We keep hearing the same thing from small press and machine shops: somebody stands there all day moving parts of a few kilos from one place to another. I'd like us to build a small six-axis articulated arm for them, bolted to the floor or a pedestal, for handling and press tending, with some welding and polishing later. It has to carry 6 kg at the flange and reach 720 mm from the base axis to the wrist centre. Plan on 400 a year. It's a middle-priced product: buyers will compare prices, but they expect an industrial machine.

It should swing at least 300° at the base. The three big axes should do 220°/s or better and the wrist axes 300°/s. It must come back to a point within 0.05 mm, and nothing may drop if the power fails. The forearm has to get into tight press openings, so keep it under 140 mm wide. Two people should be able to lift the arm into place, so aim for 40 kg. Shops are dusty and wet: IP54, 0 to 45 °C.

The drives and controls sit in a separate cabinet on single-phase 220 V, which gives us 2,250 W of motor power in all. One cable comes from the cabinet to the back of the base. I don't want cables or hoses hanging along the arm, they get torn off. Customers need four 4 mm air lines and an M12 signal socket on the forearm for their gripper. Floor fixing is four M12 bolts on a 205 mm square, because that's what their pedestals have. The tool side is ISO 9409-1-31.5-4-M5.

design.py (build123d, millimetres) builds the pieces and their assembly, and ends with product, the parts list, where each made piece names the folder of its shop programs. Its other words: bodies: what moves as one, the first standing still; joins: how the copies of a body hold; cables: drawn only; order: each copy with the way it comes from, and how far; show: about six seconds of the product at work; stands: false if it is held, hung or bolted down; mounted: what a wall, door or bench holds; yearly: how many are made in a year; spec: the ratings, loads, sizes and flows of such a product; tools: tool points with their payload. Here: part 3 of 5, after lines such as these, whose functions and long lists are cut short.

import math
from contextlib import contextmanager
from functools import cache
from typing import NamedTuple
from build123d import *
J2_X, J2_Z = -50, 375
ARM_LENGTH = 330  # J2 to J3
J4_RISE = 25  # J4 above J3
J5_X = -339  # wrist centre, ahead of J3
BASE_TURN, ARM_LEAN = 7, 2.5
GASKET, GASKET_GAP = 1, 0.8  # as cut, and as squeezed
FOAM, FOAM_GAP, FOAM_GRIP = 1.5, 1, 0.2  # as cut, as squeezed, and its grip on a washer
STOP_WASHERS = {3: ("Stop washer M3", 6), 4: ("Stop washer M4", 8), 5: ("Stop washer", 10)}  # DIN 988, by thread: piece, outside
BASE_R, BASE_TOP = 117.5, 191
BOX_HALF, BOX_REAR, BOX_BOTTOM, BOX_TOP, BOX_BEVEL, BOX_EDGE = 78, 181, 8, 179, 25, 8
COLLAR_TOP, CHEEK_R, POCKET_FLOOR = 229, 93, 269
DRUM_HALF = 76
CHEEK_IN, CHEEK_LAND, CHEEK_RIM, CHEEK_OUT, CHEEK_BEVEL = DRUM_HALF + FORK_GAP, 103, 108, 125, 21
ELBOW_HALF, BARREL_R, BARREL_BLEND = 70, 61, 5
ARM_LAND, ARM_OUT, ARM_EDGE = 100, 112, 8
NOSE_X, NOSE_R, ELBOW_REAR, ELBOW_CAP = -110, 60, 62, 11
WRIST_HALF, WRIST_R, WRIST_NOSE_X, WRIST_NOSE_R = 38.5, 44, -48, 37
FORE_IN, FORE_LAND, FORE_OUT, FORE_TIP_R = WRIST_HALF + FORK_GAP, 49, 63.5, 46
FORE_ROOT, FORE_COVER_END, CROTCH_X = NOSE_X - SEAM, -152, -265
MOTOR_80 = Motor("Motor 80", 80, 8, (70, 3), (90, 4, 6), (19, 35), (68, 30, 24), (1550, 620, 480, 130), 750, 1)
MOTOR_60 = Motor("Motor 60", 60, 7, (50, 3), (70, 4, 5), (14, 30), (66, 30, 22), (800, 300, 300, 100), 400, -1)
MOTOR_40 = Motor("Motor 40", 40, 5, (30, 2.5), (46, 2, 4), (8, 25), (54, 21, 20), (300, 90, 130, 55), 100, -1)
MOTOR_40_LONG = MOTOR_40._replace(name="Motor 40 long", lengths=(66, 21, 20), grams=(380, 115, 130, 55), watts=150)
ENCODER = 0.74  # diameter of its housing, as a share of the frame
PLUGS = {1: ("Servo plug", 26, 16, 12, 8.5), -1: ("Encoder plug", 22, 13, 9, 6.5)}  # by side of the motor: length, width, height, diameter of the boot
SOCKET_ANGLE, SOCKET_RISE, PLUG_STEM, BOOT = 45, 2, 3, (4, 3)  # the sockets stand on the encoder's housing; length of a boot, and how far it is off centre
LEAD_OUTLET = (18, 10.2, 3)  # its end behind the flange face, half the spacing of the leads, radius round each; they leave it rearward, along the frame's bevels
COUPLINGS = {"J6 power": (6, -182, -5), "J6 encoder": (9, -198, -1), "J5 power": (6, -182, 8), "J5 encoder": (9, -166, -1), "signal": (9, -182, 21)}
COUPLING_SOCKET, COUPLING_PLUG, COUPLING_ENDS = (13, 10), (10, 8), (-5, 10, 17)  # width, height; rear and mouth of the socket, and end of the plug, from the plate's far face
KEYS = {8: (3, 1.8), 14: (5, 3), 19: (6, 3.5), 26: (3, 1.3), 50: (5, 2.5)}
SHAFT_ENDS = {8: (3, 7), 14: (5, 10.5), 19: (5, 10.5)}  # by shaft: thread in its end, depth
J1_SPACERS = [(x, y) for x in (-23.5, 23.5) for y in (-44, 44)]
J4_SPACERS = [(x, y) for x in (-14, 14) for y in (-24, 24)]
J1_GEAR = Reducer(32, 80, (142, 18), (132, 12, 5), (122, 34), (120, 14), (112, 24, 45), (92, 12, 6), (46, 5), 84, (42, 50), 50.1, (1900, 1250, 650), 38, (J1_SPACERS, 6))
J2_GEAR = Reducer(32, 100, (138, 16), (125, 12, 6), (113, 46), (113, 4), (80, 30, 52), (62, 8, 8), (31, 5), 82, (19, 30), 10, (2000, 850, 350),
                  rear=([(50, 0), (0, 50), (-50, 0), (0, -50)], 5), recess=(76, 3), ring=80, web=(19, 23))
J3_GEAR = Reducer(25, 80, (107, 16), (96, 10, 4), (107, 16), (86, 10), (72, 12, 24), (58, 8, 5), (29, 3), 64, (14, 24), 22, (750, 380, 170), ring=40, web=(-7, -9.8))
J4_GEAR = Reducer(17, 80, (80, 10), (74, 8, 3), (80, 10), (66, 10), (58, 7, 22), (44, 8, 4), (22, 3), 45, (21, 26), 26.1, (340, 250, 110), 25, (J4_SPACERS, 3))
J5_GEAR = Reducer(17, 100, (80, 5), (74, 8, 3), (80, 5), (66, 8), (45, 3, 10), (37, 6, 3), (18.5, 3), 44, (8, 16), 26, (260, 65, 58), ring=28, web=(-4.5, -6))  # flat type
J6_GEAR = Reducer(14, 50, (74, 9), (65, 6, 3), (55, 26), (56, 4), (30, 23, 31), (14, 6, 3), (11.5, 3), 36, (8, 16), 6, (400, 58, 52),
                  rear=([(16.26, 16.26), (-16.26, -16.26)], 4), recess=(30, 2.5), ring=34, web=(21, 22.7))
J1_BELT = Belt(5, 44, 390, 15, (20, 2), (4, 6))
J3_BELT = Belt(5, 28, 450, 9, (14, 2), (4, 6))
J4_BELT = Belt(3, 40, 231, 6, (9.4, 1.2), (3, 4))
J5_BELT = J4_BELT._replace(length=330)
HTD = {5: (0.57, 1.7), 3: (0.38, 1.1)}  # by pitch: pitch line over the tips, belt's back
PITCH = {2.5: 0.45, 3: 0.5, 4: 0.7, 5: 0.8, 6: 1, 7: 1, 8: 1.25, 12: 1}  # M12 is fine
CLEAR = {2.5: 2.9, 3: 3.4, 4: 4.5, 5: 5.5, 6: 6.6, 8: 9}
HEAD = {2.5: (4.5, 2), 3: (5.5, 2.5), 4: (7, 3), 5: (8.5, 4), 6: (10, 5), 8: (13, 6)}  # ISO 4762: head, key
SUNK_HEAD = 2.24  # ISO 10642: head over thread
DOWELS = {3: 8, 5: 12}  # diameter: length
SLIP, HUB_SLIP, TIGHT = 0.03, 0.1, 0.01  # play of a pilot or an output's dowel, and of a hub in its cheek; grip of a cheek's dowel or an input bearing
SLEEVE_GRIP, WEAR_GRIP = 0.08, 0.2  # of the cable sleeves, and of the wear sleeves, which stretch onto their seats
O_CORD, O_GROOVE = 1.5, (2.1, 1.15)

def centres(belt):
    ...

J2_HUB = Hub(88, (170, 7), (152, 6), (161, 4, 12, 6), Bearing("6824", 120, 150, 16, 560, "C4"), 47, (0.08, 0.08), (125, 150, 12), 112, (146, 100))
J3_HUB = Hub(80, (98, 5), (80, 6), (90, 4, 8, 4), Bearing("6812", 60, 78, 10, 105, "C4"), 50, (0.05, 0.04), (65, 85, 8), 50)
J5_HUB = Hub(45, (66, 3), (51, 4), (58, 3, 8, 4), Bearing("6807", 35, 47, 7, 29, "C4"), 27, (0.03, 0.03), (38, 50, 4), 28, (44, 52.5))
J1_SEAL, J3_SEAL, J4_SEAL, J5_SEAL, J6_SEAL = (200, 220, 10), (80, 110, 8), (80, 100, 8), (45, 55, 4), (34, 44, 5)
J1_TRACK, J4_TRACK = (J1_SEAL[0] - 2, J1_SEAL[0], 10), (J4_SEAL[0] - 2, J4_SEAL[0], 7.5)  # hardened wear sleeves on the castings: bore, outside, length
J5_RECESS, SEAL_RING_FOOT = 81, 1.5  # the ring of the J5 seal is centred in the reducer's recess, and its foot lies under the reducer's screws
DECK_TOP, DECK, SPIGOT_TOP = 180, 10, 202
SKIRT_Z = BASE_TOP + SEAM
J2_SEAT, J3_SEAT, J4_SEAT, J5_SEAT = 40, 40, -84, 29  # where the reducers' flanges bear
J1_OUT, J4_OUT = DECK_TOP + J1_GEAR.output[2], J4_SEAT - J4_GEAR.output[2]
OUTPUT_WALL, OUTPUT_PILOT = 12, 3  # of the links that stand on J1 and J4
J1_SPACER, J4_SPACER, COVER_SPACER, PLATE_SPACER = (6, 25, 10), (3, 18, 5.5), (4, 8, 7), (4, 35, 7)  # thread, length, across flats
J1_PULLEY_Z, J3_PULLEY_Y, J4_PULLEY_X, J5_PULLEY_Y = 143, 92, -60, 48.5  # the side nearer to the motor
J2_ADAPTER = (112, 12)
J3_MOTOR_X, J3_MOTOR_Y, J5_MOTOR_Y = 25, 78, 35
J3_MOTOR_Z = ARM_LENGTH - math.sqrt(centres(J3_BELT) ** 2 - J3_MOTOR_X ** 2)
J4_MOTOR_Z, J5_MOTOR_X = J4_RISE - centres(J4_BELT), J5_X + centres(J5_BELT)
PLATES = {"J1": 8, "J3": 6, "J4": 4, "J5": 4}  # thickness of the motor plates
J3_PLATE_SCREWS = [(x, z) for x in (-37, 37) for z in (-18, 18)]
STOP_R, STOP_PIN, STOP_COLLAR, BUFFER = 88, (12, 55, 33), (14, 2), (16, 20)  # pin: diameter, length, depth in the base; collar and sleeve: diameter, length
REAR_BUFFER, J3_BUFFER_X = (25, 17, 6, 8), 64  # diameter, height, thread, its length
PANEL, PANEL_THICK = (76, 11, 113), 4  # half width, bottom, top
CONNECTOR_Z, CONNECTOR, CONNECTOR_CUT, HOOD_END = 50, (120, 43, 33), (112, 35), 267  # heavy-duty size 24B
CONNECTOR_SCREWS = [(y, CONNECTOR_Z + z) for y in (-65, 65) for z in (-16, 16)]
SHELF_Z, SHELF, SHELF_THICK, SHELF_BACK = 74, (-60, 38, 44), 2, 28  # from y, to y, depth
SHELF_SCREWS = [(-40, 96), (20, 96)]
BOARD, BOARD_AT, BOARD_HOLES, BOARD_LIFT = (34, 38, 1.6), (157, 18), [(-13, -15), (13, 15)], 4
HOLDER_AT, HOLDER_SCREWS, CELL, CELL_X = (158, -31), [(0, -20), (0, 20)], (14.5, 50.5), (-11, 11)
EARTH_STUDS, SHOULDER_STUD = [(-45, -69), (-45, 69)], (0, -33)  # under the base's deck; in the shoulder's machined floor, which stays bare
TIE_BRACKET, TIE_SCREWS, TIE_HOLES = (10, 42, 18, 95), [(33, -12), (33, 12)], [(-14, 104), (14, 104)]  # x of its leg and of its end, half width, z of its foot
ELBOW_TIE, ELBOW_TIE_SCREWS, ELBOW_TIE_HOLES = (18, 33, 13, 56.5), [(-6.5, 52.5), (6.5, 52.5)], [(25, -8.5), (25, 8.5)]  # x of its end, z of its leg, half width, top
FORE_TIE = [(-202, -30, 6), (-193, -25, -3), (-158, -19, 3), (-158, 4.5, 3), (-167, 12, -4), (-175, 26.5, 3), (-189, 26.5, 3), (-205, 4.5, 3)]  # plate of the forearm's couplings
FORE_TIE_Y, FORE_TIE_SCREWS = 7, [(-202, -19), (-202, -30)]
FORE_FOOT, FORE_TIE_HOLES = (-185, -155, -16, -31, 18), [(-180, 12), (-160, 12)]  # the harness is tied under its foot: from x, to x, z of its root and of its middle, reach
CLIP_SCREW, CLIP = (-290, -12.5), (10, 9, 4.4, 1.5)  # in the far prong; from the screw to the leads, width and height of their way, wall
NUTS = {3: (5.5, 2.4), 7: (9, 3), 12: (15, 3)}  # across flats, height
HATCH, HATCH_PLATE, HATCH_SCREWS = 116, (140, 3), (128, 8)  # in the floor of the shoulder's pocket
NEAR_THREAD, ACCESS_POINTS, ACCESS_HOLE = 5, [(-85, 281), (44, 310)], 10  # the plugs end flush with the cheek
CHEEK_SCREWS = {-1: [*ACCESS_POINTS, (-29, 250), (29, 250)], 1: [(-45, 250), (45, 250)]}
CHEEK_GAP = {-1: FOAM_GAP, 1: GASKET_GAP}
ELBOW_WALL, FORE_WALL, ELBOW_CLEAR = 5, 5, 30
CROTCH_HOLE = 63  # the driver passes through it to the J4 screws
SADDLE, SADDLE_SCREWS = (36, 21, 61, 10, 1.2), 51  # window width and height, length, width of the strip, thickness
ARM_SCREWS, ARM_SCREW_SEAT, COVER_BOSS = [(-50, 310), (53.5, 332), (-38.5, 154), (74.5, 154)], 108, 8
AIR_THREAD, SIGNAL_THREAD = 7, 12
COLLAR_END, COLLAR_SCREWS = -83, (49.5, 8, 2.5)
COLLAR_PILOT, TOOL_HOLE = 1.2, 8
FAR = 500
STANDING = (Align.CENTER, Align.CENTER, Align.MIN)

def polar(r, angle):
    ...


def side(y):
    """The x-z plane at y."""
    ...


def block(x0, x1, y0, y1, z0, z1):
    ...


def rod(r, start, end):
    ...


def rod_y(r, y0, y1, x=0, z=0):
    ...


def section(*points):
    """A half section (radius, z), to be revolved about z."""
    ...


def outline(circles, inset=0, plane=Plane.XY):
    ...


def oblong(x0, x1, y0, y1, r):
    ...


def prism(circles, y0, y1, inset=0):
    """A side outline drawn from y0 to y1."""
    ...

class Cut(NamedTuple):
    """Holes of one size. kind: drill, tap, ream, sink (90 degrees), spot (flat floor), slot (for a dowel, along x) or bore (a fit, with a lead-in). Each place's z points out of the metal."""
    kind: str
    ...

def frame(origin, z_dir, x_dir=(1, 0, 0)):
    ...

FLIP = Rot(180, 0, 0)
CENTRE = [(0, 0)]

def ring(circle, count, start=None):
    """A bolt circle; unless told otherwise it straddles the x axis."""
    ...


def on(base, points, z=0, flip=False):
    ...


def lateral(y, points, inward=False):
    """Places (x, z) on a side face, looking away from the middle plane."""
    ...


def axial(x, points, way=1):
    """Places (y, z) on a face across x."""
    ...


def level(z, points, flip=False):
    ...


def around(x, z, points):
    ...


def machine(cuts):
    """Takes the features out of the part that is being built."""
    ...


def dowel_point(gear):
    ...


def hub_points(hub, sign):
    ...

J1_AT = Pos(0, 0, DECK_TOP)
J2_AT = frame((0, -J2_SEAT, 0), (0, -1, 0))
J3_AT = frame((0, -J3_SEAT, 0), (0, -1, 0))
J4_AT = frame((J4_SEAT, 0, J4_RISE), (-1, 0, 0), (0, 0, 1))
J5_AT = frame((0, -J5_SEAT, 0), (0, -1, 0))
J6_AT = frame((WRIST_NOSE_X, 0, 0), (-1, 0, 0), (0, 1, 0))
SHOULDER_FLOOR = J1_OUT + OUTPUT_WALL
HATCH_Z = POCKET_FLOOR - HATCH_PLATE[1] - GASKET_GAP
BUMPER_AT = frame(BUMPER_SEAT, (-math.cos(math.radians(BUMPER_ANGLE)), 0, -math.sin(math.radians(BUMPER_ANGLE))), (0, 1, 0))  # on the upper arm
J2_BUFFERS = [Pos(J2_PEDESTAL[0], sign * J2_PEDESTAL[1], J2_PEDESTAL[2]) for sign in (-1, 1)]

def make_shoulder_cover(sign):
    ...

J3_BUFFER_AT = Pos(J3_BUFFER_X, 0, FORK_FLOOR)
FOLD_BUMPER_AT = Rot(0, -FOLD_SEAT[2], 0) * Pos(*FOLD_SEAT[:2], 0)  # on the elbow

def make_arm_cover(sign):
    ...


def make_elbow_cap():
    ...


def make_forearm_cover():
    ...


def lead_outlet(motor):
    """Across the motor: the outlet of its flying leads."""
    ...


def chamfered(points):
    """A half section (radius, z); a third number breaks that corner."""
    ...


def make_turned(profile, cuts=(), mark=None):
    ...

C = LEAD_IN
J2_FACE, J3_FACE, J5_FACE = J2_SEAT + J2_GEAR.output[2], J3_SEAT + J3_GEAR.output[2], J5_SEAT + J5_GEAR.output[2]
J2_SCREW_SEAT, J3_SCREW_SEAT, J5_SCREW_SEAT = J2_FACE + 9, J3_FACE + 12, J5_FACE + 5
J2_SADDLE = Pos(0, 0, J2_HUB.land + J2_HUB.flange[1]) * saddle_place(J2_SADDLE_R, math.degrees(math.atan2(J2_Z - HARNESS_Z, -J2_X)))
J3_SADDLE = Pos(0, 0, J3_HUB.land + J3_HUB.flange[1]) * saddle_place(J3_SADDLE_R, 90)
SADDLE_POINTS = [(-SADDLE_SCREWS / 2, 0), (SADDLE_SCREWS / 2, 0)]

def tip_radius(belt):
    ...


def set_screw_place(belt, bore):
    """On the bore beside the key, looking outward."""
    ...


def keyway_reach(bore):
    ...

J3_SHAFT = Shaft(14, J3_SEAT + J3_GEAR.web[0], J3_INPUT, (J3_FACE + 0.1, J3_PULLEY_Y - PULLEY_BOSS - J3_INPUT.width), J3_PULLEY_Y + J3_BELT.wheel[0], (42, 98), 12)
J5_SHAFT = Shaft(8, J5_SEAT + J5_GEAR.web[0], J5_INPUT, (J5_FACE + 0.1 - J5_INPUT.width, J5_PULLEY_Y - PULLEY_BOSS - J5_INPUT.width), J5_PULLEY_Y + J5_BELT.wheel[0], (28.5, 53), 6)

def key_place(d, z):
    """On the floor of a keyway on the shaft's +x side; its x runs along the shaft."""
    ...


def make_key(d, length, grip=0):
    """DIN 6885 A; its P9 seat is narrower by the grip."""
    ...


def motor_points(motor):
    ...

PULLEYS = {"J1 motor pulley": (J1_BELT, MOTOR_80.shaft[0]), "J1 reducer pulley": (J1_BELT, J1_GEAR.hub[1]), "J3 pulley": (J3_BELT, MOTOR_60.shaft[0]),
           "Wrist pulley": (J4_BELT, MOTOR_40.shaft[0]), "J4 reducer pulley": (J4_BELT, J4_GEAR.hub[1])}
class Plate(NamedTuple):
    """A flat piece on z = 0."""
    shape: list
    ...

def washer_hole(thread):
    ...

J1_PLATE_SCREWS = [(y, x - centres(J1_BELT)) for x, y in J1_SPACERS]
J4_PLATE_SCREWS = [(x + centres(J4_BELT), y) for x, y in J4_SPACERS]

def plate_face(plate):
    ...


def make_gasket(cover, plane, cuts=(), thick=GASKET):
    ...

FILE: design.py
def make_shoulder_gasket(sign):
    """The near one holds the stop washers in its holes."""
    holes = [Cut("drill", level(FOAM, CHEEK_SCREWS[sign]), washer_hole(NEAR_THREAD), FOAM + 1, "stop washers")] * (sign < 0)
    return make_gasket(make_shoulder_cover(sign), side(sign * (CHEEK_LAND + CHEEK_GAP[sign])), holes, FOAM if sign < 0 else GASKET)


def make_arm_gasket():
    holes = [Cut("drill", level(FOAM, ARM_SCREWS), washer_hole(3), FOAM + 1, "stop washers")]
    return make_gasket(make_arm_cover(1), side(ARM_LAND + FOAM_GAP), holes, FOAM)


def make_forearm_gasket():
    return make_gasket(make_forearm_cover(), side(FORE_LAND + GASKET_GAP))


def make_cap_gasket():
    return make_gasket(make_elbow_cap(), Plane.YZ.offset(ELBOW_REAR + GASKET_GAP))


def bent_strip(path, thick, y0, y1):
    """Sheet along a middle line (x, z), bent at one thickness inside."""
    with BuildPart() as strip:
        with BuildSketch(side(y1)):
            with BuildLine():
                FilletPolyline(*path, radius=1.5 * thick)
            trace(line_width=thick)
        extrude(amount=y1 - y0)
    return strip.part


def saddle_path():
    width, height, length, _, t = SADDLE
    x, low, high = (width + t) / 2, t / 2, height + t / 2
    return [(-length / 2, low), (-x, low), (-x, high), (x, high), (x, low), (length / 2, low)]


def make_saddle():
    *_, strip, t = SADDLE
    with BuildPart() as saddle:
        add(bent_strip(saddle_path(), t, -strip / 2, strip / 2))
        machine([Cut("drill", level(t, SADDLE_POINTS), CLEAR[3], t, "screws")])
    return saddle.part


PANEL_X = BOX_REAR + FOAM_GAP
SHELF_TOP = SHELF_Z + SHELF_THICK
SHELF_HOLES = around(*BOARD_AT, BOARD_HOLES) + around(*HOLDER_AT, HOLDER_SCREWS)


def bracket_path():
    x, z = PANEL_X - SHELF_THICK / 2, SHELF_Z + SHELF_THICK / 2
    return [(PANEL_X - SHELF[2], z), (x, z), (x, SHELF_Z + SHELF_BACK)]


def make_battery_bracket():
    with BuildPart() as bracket:
        add(bent_strip(bracket_path(), SHELF_THICK, *SHELF[:2]))
        machine([Cut("drill", axial(PANEL_X, SHELF_SCREWS), CLEAR[3], SHELF_THICK, "screws"),
                 Cut("drill", level(SHELF_TOP, SHELF_HOLES), CLEAR[3], SHELF_THICK, "board and holder")])
    return bracket.part


J1_MOTOR_Z = DECK_TOP - J1_GEAR.pilot[1] - J1_SPACER[1] - PLATES["J1"]


def tie_path():
    (leg, end, _, foot), z = TIE_BRACKET, J1_MOTOR_Z - SHELF_THICK / 2
    return [(leg, foot), (leg, z), (end, z)]


def make_tie_bracket():
    """The harness is tied to it, so that J1 twists the lines above it and not their crimps."""
    leg, _, half, _ = TIE_BRACKET
    with BuildPart() as bracket:
        add(bent_strip(tie_path(), SHELF_THICK, -half, half))
        machine([Cut("drill", level(J1_MOTOR_Z, TIE_SCREWS), CLEAR[3], SHELF_THICK, "screws"),
                 Cut("drill", axial(leg + SHELF_THICK / 2, TIE_HOLES), CLEAR[3], SHELF_THICK, "ties")])
    return bracket.part


def elbow_tie_path():
    (end, z, _, top), x = ELBOW_TIE, ELBOW_REAR + SHELF_THICK / 2
    return [(end, z), (x, z), (x, top)]


def make_elbow_tie_bracket():
    """The harness is tied under it, between its loop from J3 and its straight run through J4."""
    _, z, half, _ = ELBOW_TIE
    with BuildPart() as bracket:
        add(bent_strip(elbow_tie_path(), SHELF_THICK, -half, half))
        machine([Cut("drill", axial(ELBOW_REAR + SHELF_THICK, ELBOW_TIE_SCREWS), CLEAR[3], SHELF_THICK, "screws"),
                 Cut("drill", level(z + SHELF_THICK / 2, ELBOW_TIE_HOLES), CLEAR[3], SHELF_THICK, "ties")])
    return bracket.part


def fore_tie_face():
    """The flat part of the forearm's plate, with a window for each coupling."""
    w, h = (size / 2 + 0.1 for size in COUPLING_SOCKET)
    return plate_face(Plate(FORE_TIE, SHELF_THICK, [(FORE_TIE_SCREWS, CLEAR[4])], [oblong(x - w, x + w, z - h, z + h, 0.5) for _, x, z in COUPLINGS.values()]))


def make_forearm_tie_plate():
    """The harness is tied under its foot, between its loop from J4 and its plugs."""
    (x0, x1, root, z, reach), face = FORE_FOOT, fore_tie_face()
    foot = bent_strip([(root, SHELF_THICK / 2), (z, SHELF_THICK / 2), (z, reach)], SHELF_THICK, -x1, -x0)
    with BuildPart() as plate:
        extrude(face, SHELF_THICK, dir=(0, 0, 1))
        add(Rot(0, 0, 90) * foot)
        machine([Cut("drill", lateral(z - SHELF_THICK / 2, FORE_TIE_HOLES), CLEAR[3], SHELF_THICK, "ties")])
    return plate.part


# ================================================================ bought parts
def hex_bar(flats, z0, z1):
    return Solid.extrude(Face(Wire.make_polygon([(*polar(flats / math.sqrt(3), 60 * k), z0) for k in range(6)])), (0, 0, z1 - z0))


def upright(r, z0, z1, x=0, y=0):
    return rod(r, (x, y, z0), (x, y, z1))


def make_screw(d, length, button=False):
    """ISO 4762, or ISO 7380 with a button head."""
    (head, key), r, tip = HEAD[d], d / 2, 0.12 * d
    high, key = (0.55 * d, 0.5 * d + 0.5) if button else (d, key)
    top = [(0.95 * d, 0), (0.95 * d, 0.1 * d), (0.75 * d, 0.38 * d), (0.45 * d, high)] if button else [(head / 2, 0), (head / 2, 0.9 * d), (0.45 * head, d)]
    with BuildPart() as screw:
        revolve(section((0, -length), (r - tip, -length), (r, tip - length), (r, 0), *top, (0, high)), Axis.Z)
        add(hex_bar(key, 0.45 * high, high), mode=Mode.SUBTRACT)
    return screw.part


def make_countersunk_screw(d, length):
    """ISO 10642."""
    r, head, tip = d / 2, SUNK_HEAD * d / 2, 0.12 * d
    with BuildPart() as screw:
        revolve(section((0, -length), (r - tip, -length), (r, tip - length), (r, r - head), (head, 0), (0, 0)), Axis.Z)
        add(hex_bar(0.5 * d + 0.5, -0.4 * d, 0), mode=Mode.SUBTRACT)
    return screw.part

def make_set_screw(d, length):
    """ISO 4026."""
    with BuildPart() as screw:
        revolve(section(*chamfered([(0, -length), (d / 2, -length, 0.12 * d), (d / 2, 0), (0, 0)])), Axis.Z)
        add(hex_bar(d / 2, -0.4 * length, 0), mode=Mode.SUBTRACT)
    return screw.part


def make_nut(d):
    """ISO 4032, or the lock nut of a panel fitting."""
    flats, high = NUTS[d]
    with BuildPart() as nut:
        add(hex_bar(flats, 0, high))
        add(upright(d / 2, 0, high), mode=Mode.SUBTRACT)
    return nut.part


def make_dowel(d, length):
    """ISO 2338."""
    return make_turned(chamfered([(0, 0), (d / 2, 0, 0.1 * d), (d / 2, length, 0.1 * d), (0, length)]))


def make_tube(bore, outside, length):
    return make_turned([(bore / 2, 0), (outside / 2, 0), (outside / 2, length), (bore / 2, length)])


def make_stop_washer(thread):
    return make_tube(thread + 0.1, STOP_WASHERS[thread][1], FOAM_GAP)


def make_wear_sleeve(bore, outside, length):
    """Its outer end leads the seal's lip on."""
    r = (bore - WEAR_GRIP) / 2
    return make_turned(chamfered([(r, 0, 0.3), (outside / 2, 0), (outside / 2, length, 0.6), (r, length)]))


def make_o_ring(bore):
    with BuildPart() as o_ring:
        Torus((bore + O_CORD) / 2, O_CORD / 2)
    return o_ring.part


def make_lip_seal(shaft, outside, width):
    """Rubber-cased, of form A; lip and rim are drawn with their interference."""
    r, rim, t = shaft / 2, outside / 2 + 0.1, width / 5
    return make_turned(chamfered([(r + t, 0), (rim, 0, 0.3), (rim, width, 0.3), (rim - t, width), (rim - t, 1.5 * t), (r + 1.5 * t, 1.5 * t), (r + 1.2 * t, 0.8 * width),
                                  (r + 0.4 * t, 0.8 * width), (r - 0.2, 0.6 * width), (r + t, t)]))


def make_bearing_ring(bearing, outer):
    """A sealed deep-groove bearing; the balls and seals go with the outer ring."""
    bore, rim, w = bearing.bore / 2, bearing.outside / 2, bearing.width
    race, lip, ball = bore + 0.31 * (rim - bore), rim - 0.31 * (rim - bore), 0.3 * (rim - bore)
    shape = [(race + 0.05, 0.3), (lip, 0.3), (lip, 0), (rim, 0, 0.3), (rim, w, 0.3), (lip, w), (lip, w - 0.3), (race + 0.05, w - 0.3)] if outer \
        else [(bore, 0, 0.3), (race, 0), (race, w), (bore, w, 0.3)]
    with BuildPart() as part:
        revolve(section(*chamfered(shape)), Axis.Z)
        with Locations((0, 0, w / 2)):
            Torus((bore + rim) / 2, ball if outer else ball + 0.05, mode=Mode.ADD if outer else Mode.SUBTRACT)
    return part.part


def motor_body(motor, z0, z1):
    """The square frame, with its corners cleared for the screws."""
    half, (circle, _, thread) = motor.frame / 2, motor.bolts
    with BuildPart() as body:
        extrude(outline(oblong(-half, half, -half, half, 0.15 * motor.frame), 0, Plane.XY.offset(z0)), z1 - z0, dir=(0, 0, 1))
        inner = circle / 2 - HEAD[thread][0] / 2 - 0.5
        add([Rot(0, 0, 45 + 90 * k) * block(inner, FAR, -half, half, z0, min(z1, -motor.flange)) for k in range(4)], mode=Mode.SUBTRACT)
    return body.part


def socket_place(motor, k):
    """The face of the power socket (k = 1) or the encoder's (-1); its x is the way that the cable leaves the plug."""
    origin = (ENCODER * motor.frame / 2 + SOCKET_RISE, 0, motor.lengths[2] / 2 - sum(motor.lengths))
    return Rot(0, 0, k * SOCKET_ANGLE) * frame(origin, (1, 0, 0), (0, k * motor.outlets, 0))


def keyed_stem(length, width, z0, z1):
    """One corner is cut off, so that it goes in one way only."""
    x, y = length / 2, width / 2
    return Solid.extrude(Face(Wire.make_polygon([(-x, -y, z0), (x, -y, z0), (x, y - 2, z0), (x - 2, y, z0), (-x, y, z0)])), (0, 0, z1 - z0))


def plug_stem(k, grip=0):
    _, length, width, *_ = PLUGS[k]
    return keyed_stem(length - 5, width - 4 + grip, -PLUG_STEM, 0)


def make_stator(motor):
    length, bore, rotor, half = motor.lengths[0], motor.shaft[0] / 2 + 0.05, 0.25 * motor.frame + 0.3, motor.frame / 2
    with BuildPart() as stator:
        add(motor_body(motor, -length, 0))
        add(upright((motor.pilot[0] - SLIP) / 2, 0, motor.pilot[1] - 0.1))
        if not motor.outlets:
            extrude(outline(lead_outlet(motor), 0, Plane.XY.offset(-motor.flange)), LEAD_OUTLET[0] - motor.flange, dir=(0, 0, -1))
        add([upright(bore, -length, motor.pilot[1]), upright(rotor, 5 - length, -motor.flange - 2)], mode=Mode.SUBTRACT)
        add([upright(CLEAR[motor.bolts[2]] / 2, -motor.flange, 0, x, y) for x, y in motor_points(motor)], mode=Mode.SUBTRACT)
    return stator.part


def rotor_tap(motor):
    d, out = motor.shaft
    return (Pos(0, 0, out), *SHAFT_ENDS[d])


def make_rotor(motor):
    (d, out), (stator, brake, _) = motor.shaft, motor.lengths
    r, magnets, front, back, end = (d - 0.02) / 2, 0.25 * motor.frame, -motor.flange - 2.1, 5.1 - stator, -stator - brake - 5
    key = make_key(d, round(0.65 * out))
    with BuildPart() as rotor:
        revolve(section(*chamfered([(0, end), (r, end), (r, back), (magnets, back), (magnets, front), (r, front), (r, out, C), (0, out)])), Axis.Z)
        add(key_place(d, 0.62 * out) * key)
        add(tapped([rotor_tap(motor)]), mode=Mode.SUBTRACT)
    return rotor.part


def make_brake(motor):
    stator, brake, _ = motor.lengths
    with BuildPart() as housing:
        add(motor_body(motor, -stator - brake, -stator))
        add(upright(motor.shaft[0] / 2 + 0.3, -FAR, 0), mode=Mode.SUBTRACT)
    return housing.part


def make_encoder(motor):
    front, r, bore = -sum(motor.lengths[:2]), ENCODER * motor.frame / 2, motor.shaft[0] / 2 + 0.3
    back = front - motor.lengths[2]
    with BuildPart() as encoder:
        revolve(section(*chamfered([(0, back), (r, back, 2), (r, front), (bore, front), (bore, front - 6), (0, front - 6)])), Axis.Z)
        for k, (_, length, width, *_) in PLUGS.items() if motor.outlets else ():
            add(socket_place(motor, k) * block(1 - length / 2, length / 2 - 1, 1 - width / 2, width / 2 - 1, -r / 2 - SOCKET_RISE, 0))
        for k in PLUGS if motor.outlets else ():
            add(socket_place(motor, k) * plug_stem(k), mode=Mode.SUBTRACT)
    return encoder.part


def boot_end(k):
    _, length, _, height, _ = PLUGS[k]
    return length / 2 + BOOT[0], BOOT[1], height / 2


def make_plug(k):
    """A keyed angled plug with its cable boot; its latch is left out."""
    (_, length, width, height, boot), (x, y, z) = PLUGS[k], boot_end(k)
    with BuildPart() as plug:
        Box(length, width, height, align=STANDING)
        chamfer(plug.edges().group_by(Axis.Z)[-1], 1)
        add([plug_stem(k, 2 * TIGHT), rod(boot / 2, (0, y, z), (x, y, z))])
    return plug.part


def coupling_stem():
    return keyed_stem(COUPLING_PLUG[0] - 2, COUPLING_PLUG[1] - 2, SHELF_THICK, COUPLING_ENDS[1])


def make_coupling_socket():
    """z = 0 is the plate's far face, on which its flange lies; two ears spring out on the other."""
    (width, height), (rear, mouth, _) = COUPLING_SOCKET, COUPLING_ENDS
    x, y = width / 2, height / 2
    with BuildPart() as socket:
        extrude(outline(oblong(-x, x, -y, y, 0.6), 0, Plane.XY.offset(rear)), mouth - rear, dir=(0, 0, 1))
        add(block(-x - 1, x + 1, 1 - y, y - 1, -1.5, 0))
        add(coupling_stem(), mode=Mode.SUBTRACT)
        for sign in (-1, 1):
            add(block(sign * (x - 1.6), sign * x, -y / 2 - 0.3, y / 2 + 0.3, 0.5, mouth - 1.5), mode=Mode.SUBTRACT)
            ear = [(-0.8, mouth - 0.5), (0, mouth - 0.5), (0.7, SHELF_THICK), (-0.1, SHELF_THICK)]
            extrude(Face(Wire.make_polygon([(sign * (x + dx), -y / 2, z) for dx, z in ear])), y, dir=(0, 1, 0))
    return socket.part


def make_coupling_plug():
    """Its latch is left out."""
    (width, height), (_, mouth, end) = COUPLING_PLUG, COUPLING_ENDS
    with BuildPart() as plug:
        add([coupling_stem(), block(-width / 2, width / 2, -height / 2, height / 2, mouth, end)])
    return plug.part


def make_cable_clip():
    """A P-clip for two leads, which run along x."""
    reach, wide, high, wall = CLIP
    way = oblong(reach - wide / 2, reach + wide / 2, wall, wall + high, high / 2 - 0.1)
    with BuildPart() as clip:
        extrude(outline(way, -wall, Plane.YZ), COVER_BOSS / 2, both=True)
        add(block(-COVER_BOSS / 2, COVER_BOSS / 2, -COVER_BOSS / 2, reach, 0, 2 * wall))
        extrude(outline(way, 0, Plane.YZ), COVER_BOSS, both=True, mode=Mode.SUBTRACT)
        add(upright(CLEAR[3] / 2, 0, 2 * wall), mode=Mode.SUBTRACT)
    return clip.part


def thread(place, d, depth, male=False):
    return {"male": male, "d": d, "pitch": PITCH[d], "from": list(place.position), "to": list((place * Pos(0, 0, -depth)).position)}


def housing_taps(gear):
    points, d = gear.rear
    return [(place, d, 1.5 * d + 3) for place in level(-gear.pilot[1], points, True)] + [
        (place, COLLAR_SCREWS[2], 8.5) for place in level(gear.body[1], ring(*COLLAR_SCREWS[:2])) if gear is J6_GEAR]


def output_taps(gear):
    _, back, face = gear.output
    return [(place, gear.out_bolts[2], face - back - 0.8) for place in level(face, ring(*gear.out_bolts[:2]))]


def tapped(taps):
    return [place * upright(d / 2, -depth, 0) for place, d, depth in taps]


def o_groove(gear, z, flip=False):
    r = (gear.ring + O_CORD) / 2
    return level(z, CENTRE, flip)[0] * Solid.revolve(section((r - O_GROOVE[0] / 2, 0), (r + O_GROOVE[0] / 2, 0), (r + O_GROOVE[0] / 2, -O_GROOVE[1]), (r - O_GROOVE[0] / 2, -O_GROOVE[1])), 360, Axis.Z)


def gear_heights(gear):
    """Inner face of the rear wall, and the crossed-roller race: radius, top."""
    out, back, _ = gear.output
    return -gear.pilot[1] + gear.recess[1] + 1.5, out / 2 + 3, (back + gear.body[1] - COLLAR_PILOT * (gear is J6_GEAR)) / 2


def make_gear_housing(gear):
    (flange, thick), (body, top), (pilot, depth), (out, back, _) = gear.flange, gear.body, gear.pilot, gear.output
    wall, race, race_top = gear_heights(gear)
    hub, cup = gear.hub[1] / 2 + 0.05, gear.cup / 2 + 0.3
    with BuildPart() as housing:
        revolve(section(*chamfered([(hub, -depth), ((pilot - SLIP) / 2, -depth, C), ((pilot - SLIP) / 2, 0), (flange / 2, 0), (flange / 2, thick, 0.3),
                                    *([(body / 2, thick), (body / 2, top, 0.3)] if body < flange else []), (out / 2 + 0.05, top), (out / 2 + 0.05, race_top + 0.05),
                                    (race + 0.05, race_top + 0.05), (race + 0.05, back - 0.05), (cup, back - 0.05), (cup, wall), (hub, wall)])), Axis.Z)
        holes = [upright(CLEAR[gear.bolts[2]] / 2, 0, thick, x, y) for x, y in ring(*gear.bolts[:2])] + tapped(housing_taps(gear))
        if gear.recess[0]:
            holes += [upright(gear.recess[0] / 2, -depth, gear.recess[1] - depth), o_groove(gear, -depth, True)]
        if gear is J6_GEAR:
            holes += [upright(3, thick - 3, thick, x, y) for x, y in ring(*gear.bolts[:2])] + [upright(J6_SEAL[1] / 2, top - COLLAR_PILOT, top)]
        add(holes, mode=Mode.SUBTRACT)
    return housing.part


def make_gear_output(gear):
    """The flexspline's cup with the inner race and the output face."""
    (out, back, face), cup = gear.output, gear.cup / 2
    wall, race, race_top = gear_heights(gear)
    r, dowel = (out - SLIP) / 2, gear.dowel[1]
    with BuildPart() as output:
        revolve(section(*chamfered([(gear.centre / 2, back), (cup - 0.8, back), (cup - 0.8, wall + 0.3), (cup, wall + 0.3), *([(cup, back), (race, back)] if race > cup else []),
                                    (race, race_top), (r, race_top), (r, face, 0.3), (gear.centre / 2, face)])), Axis.Z)
        holes = tapped(output_taps(gear)) + [upright((dowel + SLIP) / 2, face - DOWELS[dowel] / 2, face, *dowel_point(gear)[0])]
        add(holes + ([o_groove(gear, face)] if gear.ring and not gear.recess[0] else []), mode=Mode.SUBTRACT)
    return output.part


def make_wave_generator(gear):
    """A hollow one carries a key for its pulley; the others are screwed to the end of their shaft through a web. The cam with its thin bearing is drawn round."""
    wall, (bore, hub), cam, back = gear_heights(gear)[0], gear.hub, gear.cup / 2 - 0.9, gear.output[1]
    start, end = (-gear.tail, gear.output[2] - 1) if gear.tail else (wall - 1.3, back - 0.3)
    low, high = wall + 0.5, wall + 0.5 + 0.5 * (back - wall)
    key = make_key(hub, round(0.4 * gear.tail)) if gear.tail else None
    hole = bore if gear.tail else CLEAR[SHAFT_ENDS[bore][0]]
    with BuildPart() as generator:
        revolve(section((hole / 2, start), (hub / 2 - 0.01, start), (hub / 2 - 0.01, low), (cam, low), (cam, high), (hub / 2 - 0.01, high), (hub / 2 - 0.01, end), (hole / 2, end)), Axis.Z)
        if gear.tail:
            add(key_place(hub, start + 0.2 * gear.tail + 1) * key)
        else:
            (floor, seat), half = gear.web, KEYS[bore][0] / 2
            mouth = math.copysign(FAR, floor - seat)
            add([upright(bore / 2, floor, mouth), block(0, keyway_reach(bore), -half, half, floor, mouth),
                 upright(HEAD[SHAFT_ENDS[bore][0]][0] / 2 + 0.35, seat, -mouth)], mode=Mode.SUBTRACT)
    return generator.part


def make_belt(belt):
    """Its teeth are left out."""
    r = tip_radius(belt)
    wheels = [(0, 0, r), (centres(belt), 0, r)]
    with BuildPart() as loop:
        extrude(outline(wheels, -HTD[belt.pitch][1]), belt.width / 2, both=True)
        extrude(outline(wheels), belt.width / 2, both=True, mode=Mode.SUBTRACT)
    return loop.part


def spacer_depth(d, length):
    return min(2 * d + 1, length - 2.5)


def make_spacer(d, length, flats):
    with BuildPart() as spacer:
        add([hex_bar(flats, 0, length), upright(d / 2, -1.5 * d - 1, 0)])
        add(upright(d / 2, length - spacer_depth(d, length), length), mode=Mode.SUBTRACT)
    return spacer.part


def make_rear_buffer():
    """Urethane, bonded to its steel stud."""
    d, length, stud, deep = REAR_BUFFER
    return make_turned(chamfered([(0, -deep + 1), (stud / 2, -deep + 1), (stud / 2, 0), (d / 2, 0), (d / 2, length, 1), (0, length)]))


def make_sealing_plug(d):
    """Drawn with its interference."""
    r, head = 0.57 * d, 0.64 * d
    return make_turned(chamfered([(0, -0.6 * d), (r, -0.6 * d, 0.3), (r, 0), (head, 0), (head, 1, 0.3), (0, 1)]))


def make_blanking_plug():
    """Its barb springs out behind the wall."""
    r = CROTCH_HOLE / 2
    return make_turned(chamfered([(0, 0), (r - 2.5, 0), (r - 2.5, -FORE_WALL - 4), (r - 0.5, -FORE_WALL - 4), (r + 1, -FORE_WALL - 1), (r + 0.3, -FORE_WALL - 1),
                                  (r + 0.3, 0), (r + 2.5, 0), (r + 2.5, 2, 1), (0, 2)]))


def make_air_fitting():
    """A push-in bulkhead union for 4 mm tube."""
    with BuildPart() as fitting:
        add([upright(AIR_THREAD / 2, -10, 0), hex_bar(9, 0, 5), upright(4.4, 5, 11), upright(3, 11, 12.5), upright(4.2, 12.5, 14)])
        add([upright(2.05, -10, -4), upright(1.25, -4, 4), upright(2.05, 4, 14)], mode=Mode.SUBTRACT)
    return fitting.part


def make_signal_socket():
    """An M12 socket with its screw cap."""
    with BuildPart() as socket:
        add([upright(SIGNAL_THREAD / 2, -10, 0), hex_bar(15, 0, 4), upright(6, 4, 7), upright(7.2, 7, 20)])
        chamfer(socket.edges().group_by(Axis.Z)[-1], 1)
        with PolarLocations(7.4, 12):
            with Locations((0, 0, 8)):
                Cylinder(0.7, 12, align=STANDING, mode=Mode.SUBTRACT)
    return socket.part


# The connector stands on the rear panel: x across the base, y up, z backward.
def make_connector_housing():
    length, width, high = CONNECTOR
    with BuildPart() as housing:
        extrude(outline(oblong(-70, 70, -width / 2 - 2, width / 2 + 2, 4)), 4, dir=(0, 0, 1))
        extrude(outline(oblong(-length / 2, length / 2, -width / 2, width / 2, 4)), high, dir=(0, 0, 1))
        extrude(outline(oblong(-53, 53, -16.5, 16.5, 2)), 20, dir=(0, 0, -1))
        add([upright(CLEAR[4] / 2, 0, 4, y, z - CONNECTOR_Z) for y, z in CONNECTOR_SCREWS], mode=Mode.SUBTRACT)
    return housing.part


HOOD_TOP = HOOD_END - PANEL_X - PANEL_THICK


def make_connector_hood():
    length, width, high = CONNECTOR
    with BuildPart() as hood:
        extrude(outline(oblong(-length / 2, length / 2, -width / 2, width / 2, 4), 0, Plane.XY.offset(high)), HOOD_TOP - high, dir=(0, 0, 1))
        fillet(hood.edges().group_by(Axis.Z)[-1], 2)
        add([hex_bar(36, HOOD_TOP, HOOD_TOP + 6), upright(19, HOOD_TOP + 6, HOOD_TOP + 14)])
        add([rod(2.5, (x, -width / 2 - 3, high + 7), (x, width / 2 + 3, high + 7)) for x in (-40, 40)])
    return hood.part


def make_connector_latch():
    length, width, high = CONNECTOR
    x, y = length / 2, width / 2
    with BuildPart() as latch:
        for sign in (-1, 1):
            add(prism([(x - 16, high - 14, 5), (x - 2, high - 12, 4), (x - 2, high - 2, 4), (x - 13, high + 4, 4)], sign * y, sign * (y + 3.5)))
        add([block(x, x + 1.2, -y - 3.5, y + 3.5, high - 13, high - 1), block(x, x + 3, -12, 12, high - 9, high - 1)])
        add(prism([(x + 3, high - 8, 2), (x + 6, high + 2, 2), (x + 5, high + 13, 2), (x + 3, high + 2, 2)], -12, 12))
    return latch.part


def make_cell_holder():
    """A clip for two cells that lie along y; its screws are sunk in the rib between them."""
    d, length = CELL
    half, rib = CELL_X[1] + d / 2 + 1.5, CELL_X[1] - d / 2 - 0.1
    with BuildPart() as holder:
        Box(2 * half, length + 4, 2, align=STANDING)
        add([block(-half, half, -10, 10, 2, 0.75 * d + 2), block(-rib, rib, -length / 2, length / 2, 2, d / 2 + 2)])
        add([rod_y(d / 2, -length, length, x, d / 2 + 2) for x in CELL_X], mode=Mode.SUBTRACT)
        add([upright(r, z, d, x, y) for x, y in HOLDER_SCREWS for r, z in ((CLEAR[3] / 2, 0), (2.9, 2))], mode=Mode.SUBTRACT)
    return holder.part


def make_cell():
    return make_turned(chamfered([(0, 0), (CELL[0] / 2, 0, C), (CELL[0] / 2, CELL[1], C), (0, CELL[1])]))


def make_earth_lug():
    with BuildPart() as lug:
        add([upright(4.2, 0, 1), block(0, 9, -2.2, 2.2, 0, 1), rod(2.2, (8, 0, 2.2), (16, 0, 2.2))])
        add(upright(2.15, 0, 1), mode=Mode.SUBTRACT)
    return lug.part


BASE = Rot(0, 0, BASE_TURN)
SHOULDER = Location()
UPPER = Pos(J2_X, 0, J2_Z) * Rot(0, ARM_LEAN, 0)
UPPER_TOP = UPPER * Pos(0, 0, ARM_LENGTH)
ELBOW = UPPER_TOP * Rot(0, -ARM_LEAN, 0)
FORE = ELBOW * Pos(0, 0, J4_RISE)
WRIST = FORE * Pos(J5_X, 0, 0)
SHOULDER_TOP = Pos(J2_X, 0, J2_Z)
NEAR, FAR_SIDE = frame((0, 0, 0), (0, -1, 0)), frame((0, 0, 0), (0, 1, 0))

# ================================================================ where each copy goes, and in what order
PLACES, JOINS, ORDER, GROUPS = {}, [], [], []
BODIES = {"base": []}


def way(place, sign=1):
    return [round(sign * v, 6) for v in Plane(place).z_dir]


def new(piece, body, *places):
    """Enters copies of a piece and returns their names."""
    known = PLACES.setdefault(piece, [])
    names = [f"{piece}-{len(known) + k + 1}" for k in range(len(places))]
    known += places
    BODIES.setdefault(body, []).extend(names)
    return names


def step(names, direction=None, travel=0, **how):
    (GROUPS[-1] if GROUPS else ORDER).append({"put": names, **({"from": direction, "travel": travel} if direction else {}), **how})
    return names[0]


def put(piece, body, places, travel=0, sign=1):
    """Copies that come in along their own z, or lie first on the bench."""
    places = places if isinstance(places, list) else [places]
    return step(new(piece, body, *places), way(places[0], sign) if travel else None, travel)


@contextmanager
def bench(name, direction, travel):
    """What is put in here is built aside, and then comes in as one."""
    GROUPS.append([])
    yield
    steps = GROUPS.pop()
    (GROUPS[-1] if GROUPS else ORDER).append({"group": name, "steps": steps})
    step([f"@{name}"], direction, travel)


def screws(body, d, length, places, lift=0, kind="Screw", travel=0):
    return put(f"{kind} M{d}x{length}", body, [place * Pos(0, 0, lift) for place in places], travel or length + 4)


def pressed(name, into):
    JOINS.append([name, into, "press"])
    return name


def dowel(body, d, place, deep):
    return put(f"Dowel {d}x{DOWELS[d]}", body, place * Pos(0, 0, -deep), 30)


def output_dowel(gear, body, at):
    """It slides into the output by hand, so that no press loads the reducer's bearing; the floor of the link's slot keeps it in."""
    dowel(body, gear.dowel[1], on(at, dowel_point(gear), gear.output[2])[0], DOWELS[gear.dowel[1]] / 2)


def seal(body, size, mouth, into):
    """Pressed in from the mouth of its seat, the lip inward."""
    return pressed(put("Lip seal {}x{}x{}".format(*size), body, mouth * Pos(0, 0, -0.1) * FLIP, 40, -1), into)


def bearing(spec, outer_body, inner_body, place, into, travel=50):
    outer, inner = new(f"Bearing {spec.name} outer", outer_body, place) + new(f"Bearing {spec.name} inner", inner_body, place)
    step([outer, inner], way(place), travel)
    pressed(outer, into)
    return inner


def reducer(axis, bodies, places, travel=0):
    """Housing, output and wave generator, as sold in one."""
    names = [new(f"{axis} {part}", body, place)[0] for part, body, place in zip(("reducer housing", "reducer output", "wave generator"), bodies, places)]
    step(names, way(places[0]) if travel else None, travel)
    return names


def motor(axis, spec, body, place, into):
    """The motor goes onto its plate or adapter and is screwed to it."""
    names = [new(f"{spec.name} {part}", f"{axis} rotor" if part == "rotor" else body, place)[0] for part in ("stator", "rotor", "brake", "encoder")]
    step(names, way(place, -1), 60)
    screws(body, spec.bolts[2], into, on(place, motor_points(spec), -spec.flange, True))
    return names


def plugs(spec, body, place, names, onward=lambda k: []):
    """Power and encoder plug; onward gives the way in to the socket."""
    for k, (piece, *_) in PLUGS.items():
        socket = place * socket_place(spec, k)
        pressed(step(new(piece, body, socket), path=[way(socket, PLUG_STEM + 0.5), *onward(k)]), names[3])


def end_screw(gear, body, at, length, travel, kind="Screw"):
    """It draws the wave generator's web onto the end of the shaft."""
    floor, seat = gear.web
    screws(body, SHAFT_ENDS[gear.hub[0]][0], length, on(at, CENTRE, seat, seat < floor), kind=kind, travel=travel)


def output_plug(gear, body, at, output):
    """It closes the driver's way to the end screw."""
    pressed(put(f"Sealing plug {gear.centre}", body, at * Pos(0, 0, gear.output[2]), 20), output)


def pulley(piece, body, place, sign, flipped=False):
    """place is the side nearer to the motor, and the pulley comes from the side of sign; flipped, its flange lies away from the motor."""
    belt, bore = PULLEYS[piece]
    if flipped:
        place, sign = place * Pos(0, 0, belt.wheel[0]) * FLIP, -sign
    name, (d, length), spot = put(piece, body, place, 40, sign), belt.set_screw, place * set_screw_place(belt, bore)
    step(new(f"Set screw M{d}x{length}", body, spot * Pos(0, 0, length)), path=[way(spot, tip_radius(belt) - bore / 2 + 4), way(place, 15 * sign)])
    return name


def belt_drive(axis, spec, body, place, piece, rise, screw, turn=Location()):
    """A motor on its plate, with its pulley so far above the motor's face."""
    put(f"{axis} motor plate", body, place)
    names = motor(axis, spec, body, place * turn, screw)
    return names + [pulley(piece, f"{axis} rotor", place * turn * Pos(0, 0, rise), 1)]


def belt(axis, spec, body, place, rise, angle, hung=False):
    """Hung on the motor's pulley, it goes over the open end of the reducer's pulley as the motor comes in; otherwise it is laid on with the plate slid forward."""
    names = new(f"{axis} belt", body, place * Pos(0, 0, rise + spec.wheel[0] / 2) * Rot(0, 0, angle))
    return step(names, way(place), 30) if hung else step(names, in_place="wound")


def drive_flange(axis, hub, gear, shaft, body, link, link_name, lengths, seat):
    """The flange with the input shaft goes through the prong onto the reducer's output."""
    at, (reducer_at, face) = link * NEAR, {"J3": (J3_AT, J3_FACE), "J5": (J5_AT, J5_FACE)}[axis]
    output_dowel(gear, body, link * reducer_at)
    pressed(dowel(body, 3, on(at, [(hub.bolts[0] / 2, 0)], hub.land)[0], 4.5), link_name)
    put(f"O-ring {gear.ring}x{O_CORD}", body, at * Pos(0, 0, face - O_GROOVE[1] + O_CORD / 2), 70)
    with bench(f"{axis} input", way(at), 90):
        flange = put(f"{axis} drive flange", body, at)
        inner, outer = (at * Pos(0, 0, z) for z in shaft.seats)
        with bench(f"{axis} shaft", way(at, -1), 80):  # the inner bearing is pressed onto the shaft first, and goes into the flange by its outer ring
            spindle = put(f"{axis} input shaft", f"{axis} input", at)
            rings = [bearing(shaft.bearing, body, f"{axis} input", inner, flange, 60)]
        rings.append(bearing(shaft.bearing, body, f"{axis} input", outer, flange))
        keys = new("Key {0}x{0}x{1}".format(KEYS[shaft.d][0], shaft.key_length), f"{axis} input", *(at * key_place(shaft.d, z) for z in shaft.keys))
        step(keys, way(at * key_place(shaft.d, 0)), 8)
        JOINS.extend([name, spindle, "press"] for name in rings + keys)
    screws(body, gear.out_bolts[2], lengths[0], on(at, ring(*gear.out_bolts[:2]), seat))
    screws(body, hub.bolts[1], lengths[1], on(at, hub_points(hub, -1), hub.land + hub.flange[1]))


def support(hub, body, inner_body, link, link_name, half, sleeve=None):
    """Cable sleeve, bearing and seal in the far side of a link. A sleeve stands out, so there all three go in through the cheek's pilot bore."""
    if sleeve:
        pressed(put(sleeve, body, link * FAR_SIDE, 70), link_name)
    bearing(hub.bearing, body, inner_body, link * FAR_SIDE * Pos(0, 0, hub.bearing_y), link_name, 80)
    seal(body, hub.seal, link * FAR_SIDE * Pos(0, 0, half), link_name)


def journal(axis, hub, body, link, length, saddle=None):
    at = link * FAR_SIDE
    put(f"{axis} journal", body, at, 80)
    screws(body, hub.bolts[1], length, on(at, hub_points(hub, 1), hub.land + hub.flange[1]))
    if saddle:
        put("Harness saddle", body, at * saddle, 30)
        screws(body, 3, 6, on(at * saddle, SADDLE_POINTS, SADDLE[4]))


def gear_screws(gear, body, at, length, sunk=0):
    screws(body, gear.bolts[2], length, on(at, ring(*gear.bolts[:2]), gear.flange[1] - sunk))


def wear_sleeve(size, body, place, into):
    pressed(put("Wear sleeve {}x{}x{}".format(*size), body, place, 30), into)


def gaskets(piece, body, link, land, far=GASKET):
    for sign in (-1, 1):
        put(piece.format("far" if sign > 0 else "near"), body, link * side(land + far if sign > 0 else -land).location, 40, -sign)


def earth_lug(body, place):
    put("Earth lug", body, place, 10)
    screws(body, 4, 8, [place], 1)


def fittings(piece, d, body, plate, points, thick, turn=0):
    """Through a plate, each with its lock nut behind."""
    put(piece, body, on(plate, points, thick), 30)
    put(f"Lock nut M{d}", body, [place * Rot(0, 0, turn) for place in on(plate, points, 0, True)], 10)


# ---- J1: reducer and motor in the base
J1 = BASE * J1_AT
J1_MOTOR = BASE * frame((centres(J1_BELT), 0, J1_MOTOR_Z), (0, 0, 1), (0, -1, 0))
J1_TURN = Rot(0, 0, -90)  # the motor's sockets look at the axis
base = put("Base", "base", BASE)
wear_sleeve(J1_TRACK, "base", BASE * Pos(0, 0, BASE_TOP), base)
with bench("J1 reducer", way(J1), 120):
    j1_gear = reducer("J1", ("base", "shoulder", "J1 input"), (J1, J1_AT, J1))
    j1_wheel = pulley("J1 reducer pulley", "J1 input", BASE * Pos(0, 0, J1_PULLEY_Z), -1, True)
    put("Spacer M6x25", "base", on(J1, J1_SPACERS, -J1_GEAR.pilot[1], True), 40)
gear_screws(J1_GEAR, "base", J1, 25)
with bench("J1 motor", way(J1, -1), 200):
    j1_motor = belt_drive("J1", MOTOR_80, "base", J1_MOTOR, "J1 motor pulley", J1_PULLEY_Z - J1_MOTOR_Z, 16, J1_TURN)
    plugs(MOTOR_80, "base", J1_MOTOR * J1_TURN, j1_motor)
    put("Tie bracket", "base", BASE, 20, -1)
    screws("base", 3, 8, on(BASE, TIE_SCREWS, J1_MOTOR_Z - SHELF_THICK, True))
    j1_belt = belt("J1", J1_BELT, "base", J1_MOTOR, J1_PULLEY_Z - J1_MOTOR_Z, -90, hung=True)
screws("base", 6, 16, on(J1_MOTOR, J1_PLATE_SCREWS, 0, True))
stop_pin = pressed(put("J1 stop pin", "base", BASE * Pos(-STOP_R, 0, SPIGOT_TOP), 50), base)
pressed(put("J1 stop buffer", "base", BASE * Pos(-STOP_R, 0, SPIGOT_TOP + STOP_COLLAR[1]), 30), stop_pin)
BASE_EARTH = [place * Rot(0, 0, 180) for place in on(BASE, EARTH_STUDS, DECK_TOP - DECK, True)]
for place in BASE_EARTH:
    earth_lug("base", place)

# ---- the shoulder
output_dowel(J1_GEAR, "shoulder", J1_AT)
put("J1 cable sleeve", "shoulder", Pos(0, 0, J1_OUT), 110)
with bench("shoulder", [0, 0, 1], 60):
    shoulder = put("Shoulder", "shoulder", SHOULDER)
    seal("shoulder", J1_SEAL, level(SKIRT_Z, CENTRE, True)[0], shoulder)
screws("shoulder", J1_GEAR.out_bolts[2], 25, level(SHOULDER_FLOOR, ring(*J1_GEAR.out_bolts[:2])))
SHOULDER_EARTH = Pos(*SHOULDER_STUD, SHOULDER_FLOOR)
earth_lug("shoulder", SHOULDER_EARTH)
put("Hatch gasket", "shoulder", Pos(0, 0, HATCH_Z), 220)
put("Hatch plate", "shoulder", Pos(0, 0, HATCH_Z + GASKET_GAP), 220)
screws("shoulder", 4, 10, level(POCKET_FLOOR, ring(*HATCH_SCREWS)), kind="Countersunk screw")
put("Stop buffer", "shoulder", J2_BUFFERS, 20)

# ---- J2: the upper arm goes between the cheeks, its drive through the near one
J2 = UPPER * J2_AT
J2_MOTOR = J2 * Pos(0, 0, -J2_GEAR.pilot[1] - J2_ADAPTER[1])
with bench("upper arm", way(UPPER), 220):
    arm = put("Upper arm", "upper arm", UPPER)
    pressed(put("Stop bumper", "upper arm", UPPER * BUMPER_AT, 20), arm)
    put("Stop buffer", "upper arm", UPPER * J3_BUFFER_AT, 20)
support(J2_HUB, "upper arm", "shoulder", UPPER, arm, DRUM_HALF, "J2 cable sleeve")
J2_KEYED = Rot(0, 0, -90)  # the motor's sockets look away from the harness
with bench("J2 drive", way(J2), 240):
    j2_gear = reducer("J2", ("upper arm", "shoulder", "J2 rotor"), (J2, SHOULDER_TOP * J2_AT, J2 * J2_KEYED))
    put(f"O-ring {J2_GEAR.ring}x{O_CORD}", "upper arm", J2 * Pos(0, 0, -J2_GEAR.pilot[1] + O_GROOVE[1] - O_CORD / 2), 20, -1)
    put("J2 motor adapter", "upper arm", J2_MOTOR, 30, -1)
    screws("upper arm", J2_GEAR.rear[1], 20, on(J2_MOTOR, J2_GEAR.rear[0], 0, True))
    j2_motor = motor("J2", MOTOR_80, "upper arm", J2_MOTOR * J2_KEYED, 16)
    end_screw(J2_GEAR, "J2 rotor", J2, 12, 50)
    output_plug(J2_GEAR, "shoulder", SHOULDER_TOP * J2_AT, j2_gear[1])
gear_screws(J2_GEAR, "upper arm", J2, 25)
seal("upper arm", J2_HUB.seal, UPPER * NEAR * Pos(0, 0, DRUM_HALF), arm)
J2_NEAR = SHOULDER_TOP * NEAR
output_dowel(J2_GEAR, "shoulder", SHOULDER_TOP * J2_AT)
pressed(dowel("shoulder", 3, on(J2_NEAR, [(J2_HUB.bolts[0] / 2, 0)], J2_HUB.land)[0], 4.5), shoulder)
put("J2 drive flange", "shoulder", J2_NEAR, 70)
screws("shoulder", J2_GEAR.out_bolts[2], 20, on(J2_NEAR, ring(*J2_GEAR.out_bolts[:2]), J2_SCREW_SEAT))
screws("shoulder", J2_HUB.bolts[1], 16, on(J2_NEAR, hub_points(J2_HUB, -1), J2_HUB.land + J2_HUB.flange[1]))
journal("J2", J2_HUB, "shoulder", SHOULDER_TOP, 16, J2_SADDLE)
plugs(MOTOR_80, "upper arm", J2_MOTOR * J2_KEYED, j2_motor, lambda k: [[0, 60, 0]])

# ---- the elbow, with the J4 drive and the J3 reducer in it
J3, J4 = ELBOW * J3_AT, ELBOW * J4_AT
J4_MOTOR_X = J4_SEAT + J4_GEAR.pilot[1] + J4_SPACER[1] + PLATES["J4"]
J4_MOTOR = ELBOW * frame((J4_MOTOR_X, 0, J4_MOTOR_Z), (-1, 0, 0), (0, 0, 1))

with bench("elbow", way(UPPER), 160):
    elbow = put("Elbow", "elbow", ELBOW)
    with bench("J4 reducer", way(J4), 80):
        j4_gear = reducer("J4", ("elbow", "forearm", "J4 input"), (J4, J4, J4))
        j4_wheel = pulley("J4 reducer pulley", "J4 input", J4 * Pos(0, 0, J4_SEAT - J4_PULLEY_X), -1, True)
        put("Spacer M3x18", "elbow", on(J4, J4_SPACERS, -J4_GEAR.pilot[1], True), 30)
    gear_screws(J4_GEAR, "elbow", J4, 16)
    seal("elbow", J4_SEAL, J4 * Pos(0, 0, J4_SEAT - NOSE_X), elbow)
    with bench("J4 motor", way(J4, -1), 160):
        j4_motor = belt_drive("J4", MOTOR_40_LONG, "elbow", J4_MOTOR, "Wrist pulley", J4_MOTOR_X - J4_PULLEY_X, 10)
        j4_belt = belt("J4", J4_BELT, "elbow", J4_MOTOR, J4_MOTOR_X - J4_PULLEY_X, 0, hung=True)
    screws("elbow", 3, 10, on(J4_MOTOR, J4_PLATE_SCREWS, 0, True))
    plugs(MOTOR_40_LONG, "elbow", J4_MOTOR, j4_motor, lambda k: [[0, 0, 30], [0, -8 * k, 0], [50, 0, 0]])
    step(new("Elbow tie bracket", "elbow", ELBOW), way(J4, -1), 60)
    screws("elbow", 3, 8, [ELBOW * place for place in axial(ELBOW_REAR + SHELF_THICK, ELBOW_TIE_SCREWS)])
    pressed(put("Stop bumper", "elbow", ELBOW * FOLD_BUMPER_AT, 20), elbow)
    j3_gear = reducer("J3", ("elbow", "upper arm", "J3 input"), (J3, UPPER_TOP * J3_AT, UPPER_TOP * J3_AT), 60)
    gear_screws(J3_GEAR, "elbow", J3, 25)
    seal("elbow", J3_SEAL, ELBOW * NEAR * Pos(0, 0, ELBOW_HALF), elbow)
    support(J3_HUB, "elbow", "upper arm", ELBOW, elbow, ELBOW_HALF)

# ---- J3: flange, journal, motor and belt in the upper arm
J3_MOTOR = UPPER * lateral(-J3_MOTOR_Y, [(J3_MOTOR_X, J3_MOTOR_Z)])[0]
J3_TURN = Rot(0, 0, -90)  # the motor's sockets look down the arm
drive_flange("J3", J3_HUB, J3_GEAR, J3_SHAFT, "upper arm", UPPER_TOP, arm, (20, 12), J3_SCREW_SEAT)
end_screw(J3_GEAR, "J3 input", UPPER_TOP * J3_AT, 12, 140)
journal("J3", J3_HUB, "upper arm", UPPER_TOP, 12, J3_SADDLE)
j3_wheel = pulley("J3 pulley", "J3 input", UPPER_TOP * NEAR * Pos(0, 0, J3_PULLEY_Y), 1, True)
with bench("J3 motor", way(J3_MOTOR), 170):
    j3_motor = belt_drive("J3", MOTOR_60, "upper arm", J3_MOTOR, "J3 pulley", J3_PULLEY_Y - J3_MOTOR_Y, 12, J3_TURN)
plugs(MOTOR_60, "upper arm", J3_MOTOR * J3_TURN, j3_motor, lambda k: [[0, 25, 0], [0, 0, 20], [0, 70, 0]])
j3_belt = belt("J3", J3_BELT, "upper arm", J3_MOTOR, J3_PULLEY_Y - J3_MOTOR_Y, math.degrees(math.atan2(ARM_LENGTH - J3_MOTOR_Z, -J3_MOTOR_X)))
screws("upper arm", 4, 12, on(J3_MOTOR, J3_PLATE_SCREWS, PLATES["J3"]))

# ---- the forearm
output_dowel(J4_GEAR, "forearm", J4)
put("J4 cable sleeve", "forearm", J4 * Pos(0, 0, J4_GEAR.output[2]), 70)
with bench("forearm", way(J4), 40):
    forearm = put("Forearm", "forearm", FORE)
    wear_sleeve(J4_TRACK, "forearm", FORE * axial(FORE_ROOT, CENTRE)[0], forearm)
screws("forearm", J4_GEAR.out_bolts[2], 20, on(J4, ring(*J4_GEAR.out_bolts[:2]), J4_GEAR.output[2] + OUTPUT_WALL))
pressed(put("Blanking plug", "forearm", FORE * axial(CROTCH_X, CENTRE, -1)[0], 140), forearm)
FORE_TIE_AT = FORE * side(FORE_TIE_Y + SHELF_THICK).location
COUPLING_AT = {line: FORE_TIE_AT * Pos(x, z, 0) for line, (_, x, z) in COUPLINGS.items()}
put("Spacer M4x35", "forearm", [FORE * place for place in lateral(FORE_TIE_Y - PLATE_SPACER[1], FORE_TIE_SCREWS, True)], 100)
tie_plate = step(new("Forearm tie plate", "forearm", FORE_TIE_AT), path=[[0, 18, 0], [-25, 0, 3], [0, 60, 0]])
screws("forearm", 4, 8, [FORE * place for place in lateral(FORE_TIE_Y + SHELF_THICK, FORE_TIE_SCREWS)])
for line, (poles, *_) in COUPLINGS.items():
    pair = new(f"Lead socket {poles}", "forearm", COUPLING_AT[line]) + new(f"Lead plug {poles}", "forearm", COUPLING_AT[line])
    JOINS.append([step(pair, path=[[0, 25, 0], [-4, 0, 0], [0, 45, 0]]), tie_plate, "snap"])

# ---- the wrist, with the J5 reducer in it
J5, J6 = WRIST * J5_AT, WRIST * J6_AT
with bench("wrist", way(J6), 130):
    wrist = put("Wrist body", "wrist", WRIST)
    j5_gear = reducer("J5", ("wrist", "forearm", "J5 input"), (J5, J5, J5), 40)
    seal_ring = put("J5 seal ring", "wrist", J5, 20)
    gear_screws(J5_GEAR, "wrist", J5, 14, -SEAL_RING_FOOT)
    seal("wrist", J5_SEAL, WRIST * NEAR * Pos(0, 0, WRIST_HALF), seal_ring)
support(J5_HUB, "wrist", "forearm", WRIST, wrist, WRIST_HALF, "J5 cable sleeve")

# ---- J5: flange, journal, motor and belt in the forearm
J5_MOTOR = FORE * lateral(-J5_MOTOR_Y, [(J5_MOTOR_X, 0)])[0]
drive_flange("J5", J5_HUB, J5_GEAR, J5_SHAFT, "forearm", WRIST, forearm, (10, 8), J5_SCREW_SEAT)
end_screw(J5_GEAR, "J5 input", J5, 6, 90, "Button screw")
journal("J5", J5_HUB, "forearm", WRIST, 8)
j5_wheel = pulley("Wrist pulley", "J5 input", WRIST * NEAR * Pos(0, 0, J5_PULLEY_Y), 1, True)
with bench("J5 motor", way(J5_MOTOR), 130):
    j5_motor = belt_drive("J5", MOTOR_40, "forearm", J5_MOTOR, "Wrist pulley", J5_PULLEY_Y - J5_MOTOR_Y, 10)
plugs(MOTOR_40, "forearm", J5_MOTOR, j5_motor, lambda k: [[0, 40, 0]])
j5_belt = belt("J5", J5_BELT, "forearm", J5_MOTOR, J5_PULLEY_Y - J5_MOTOR_Y, 180)
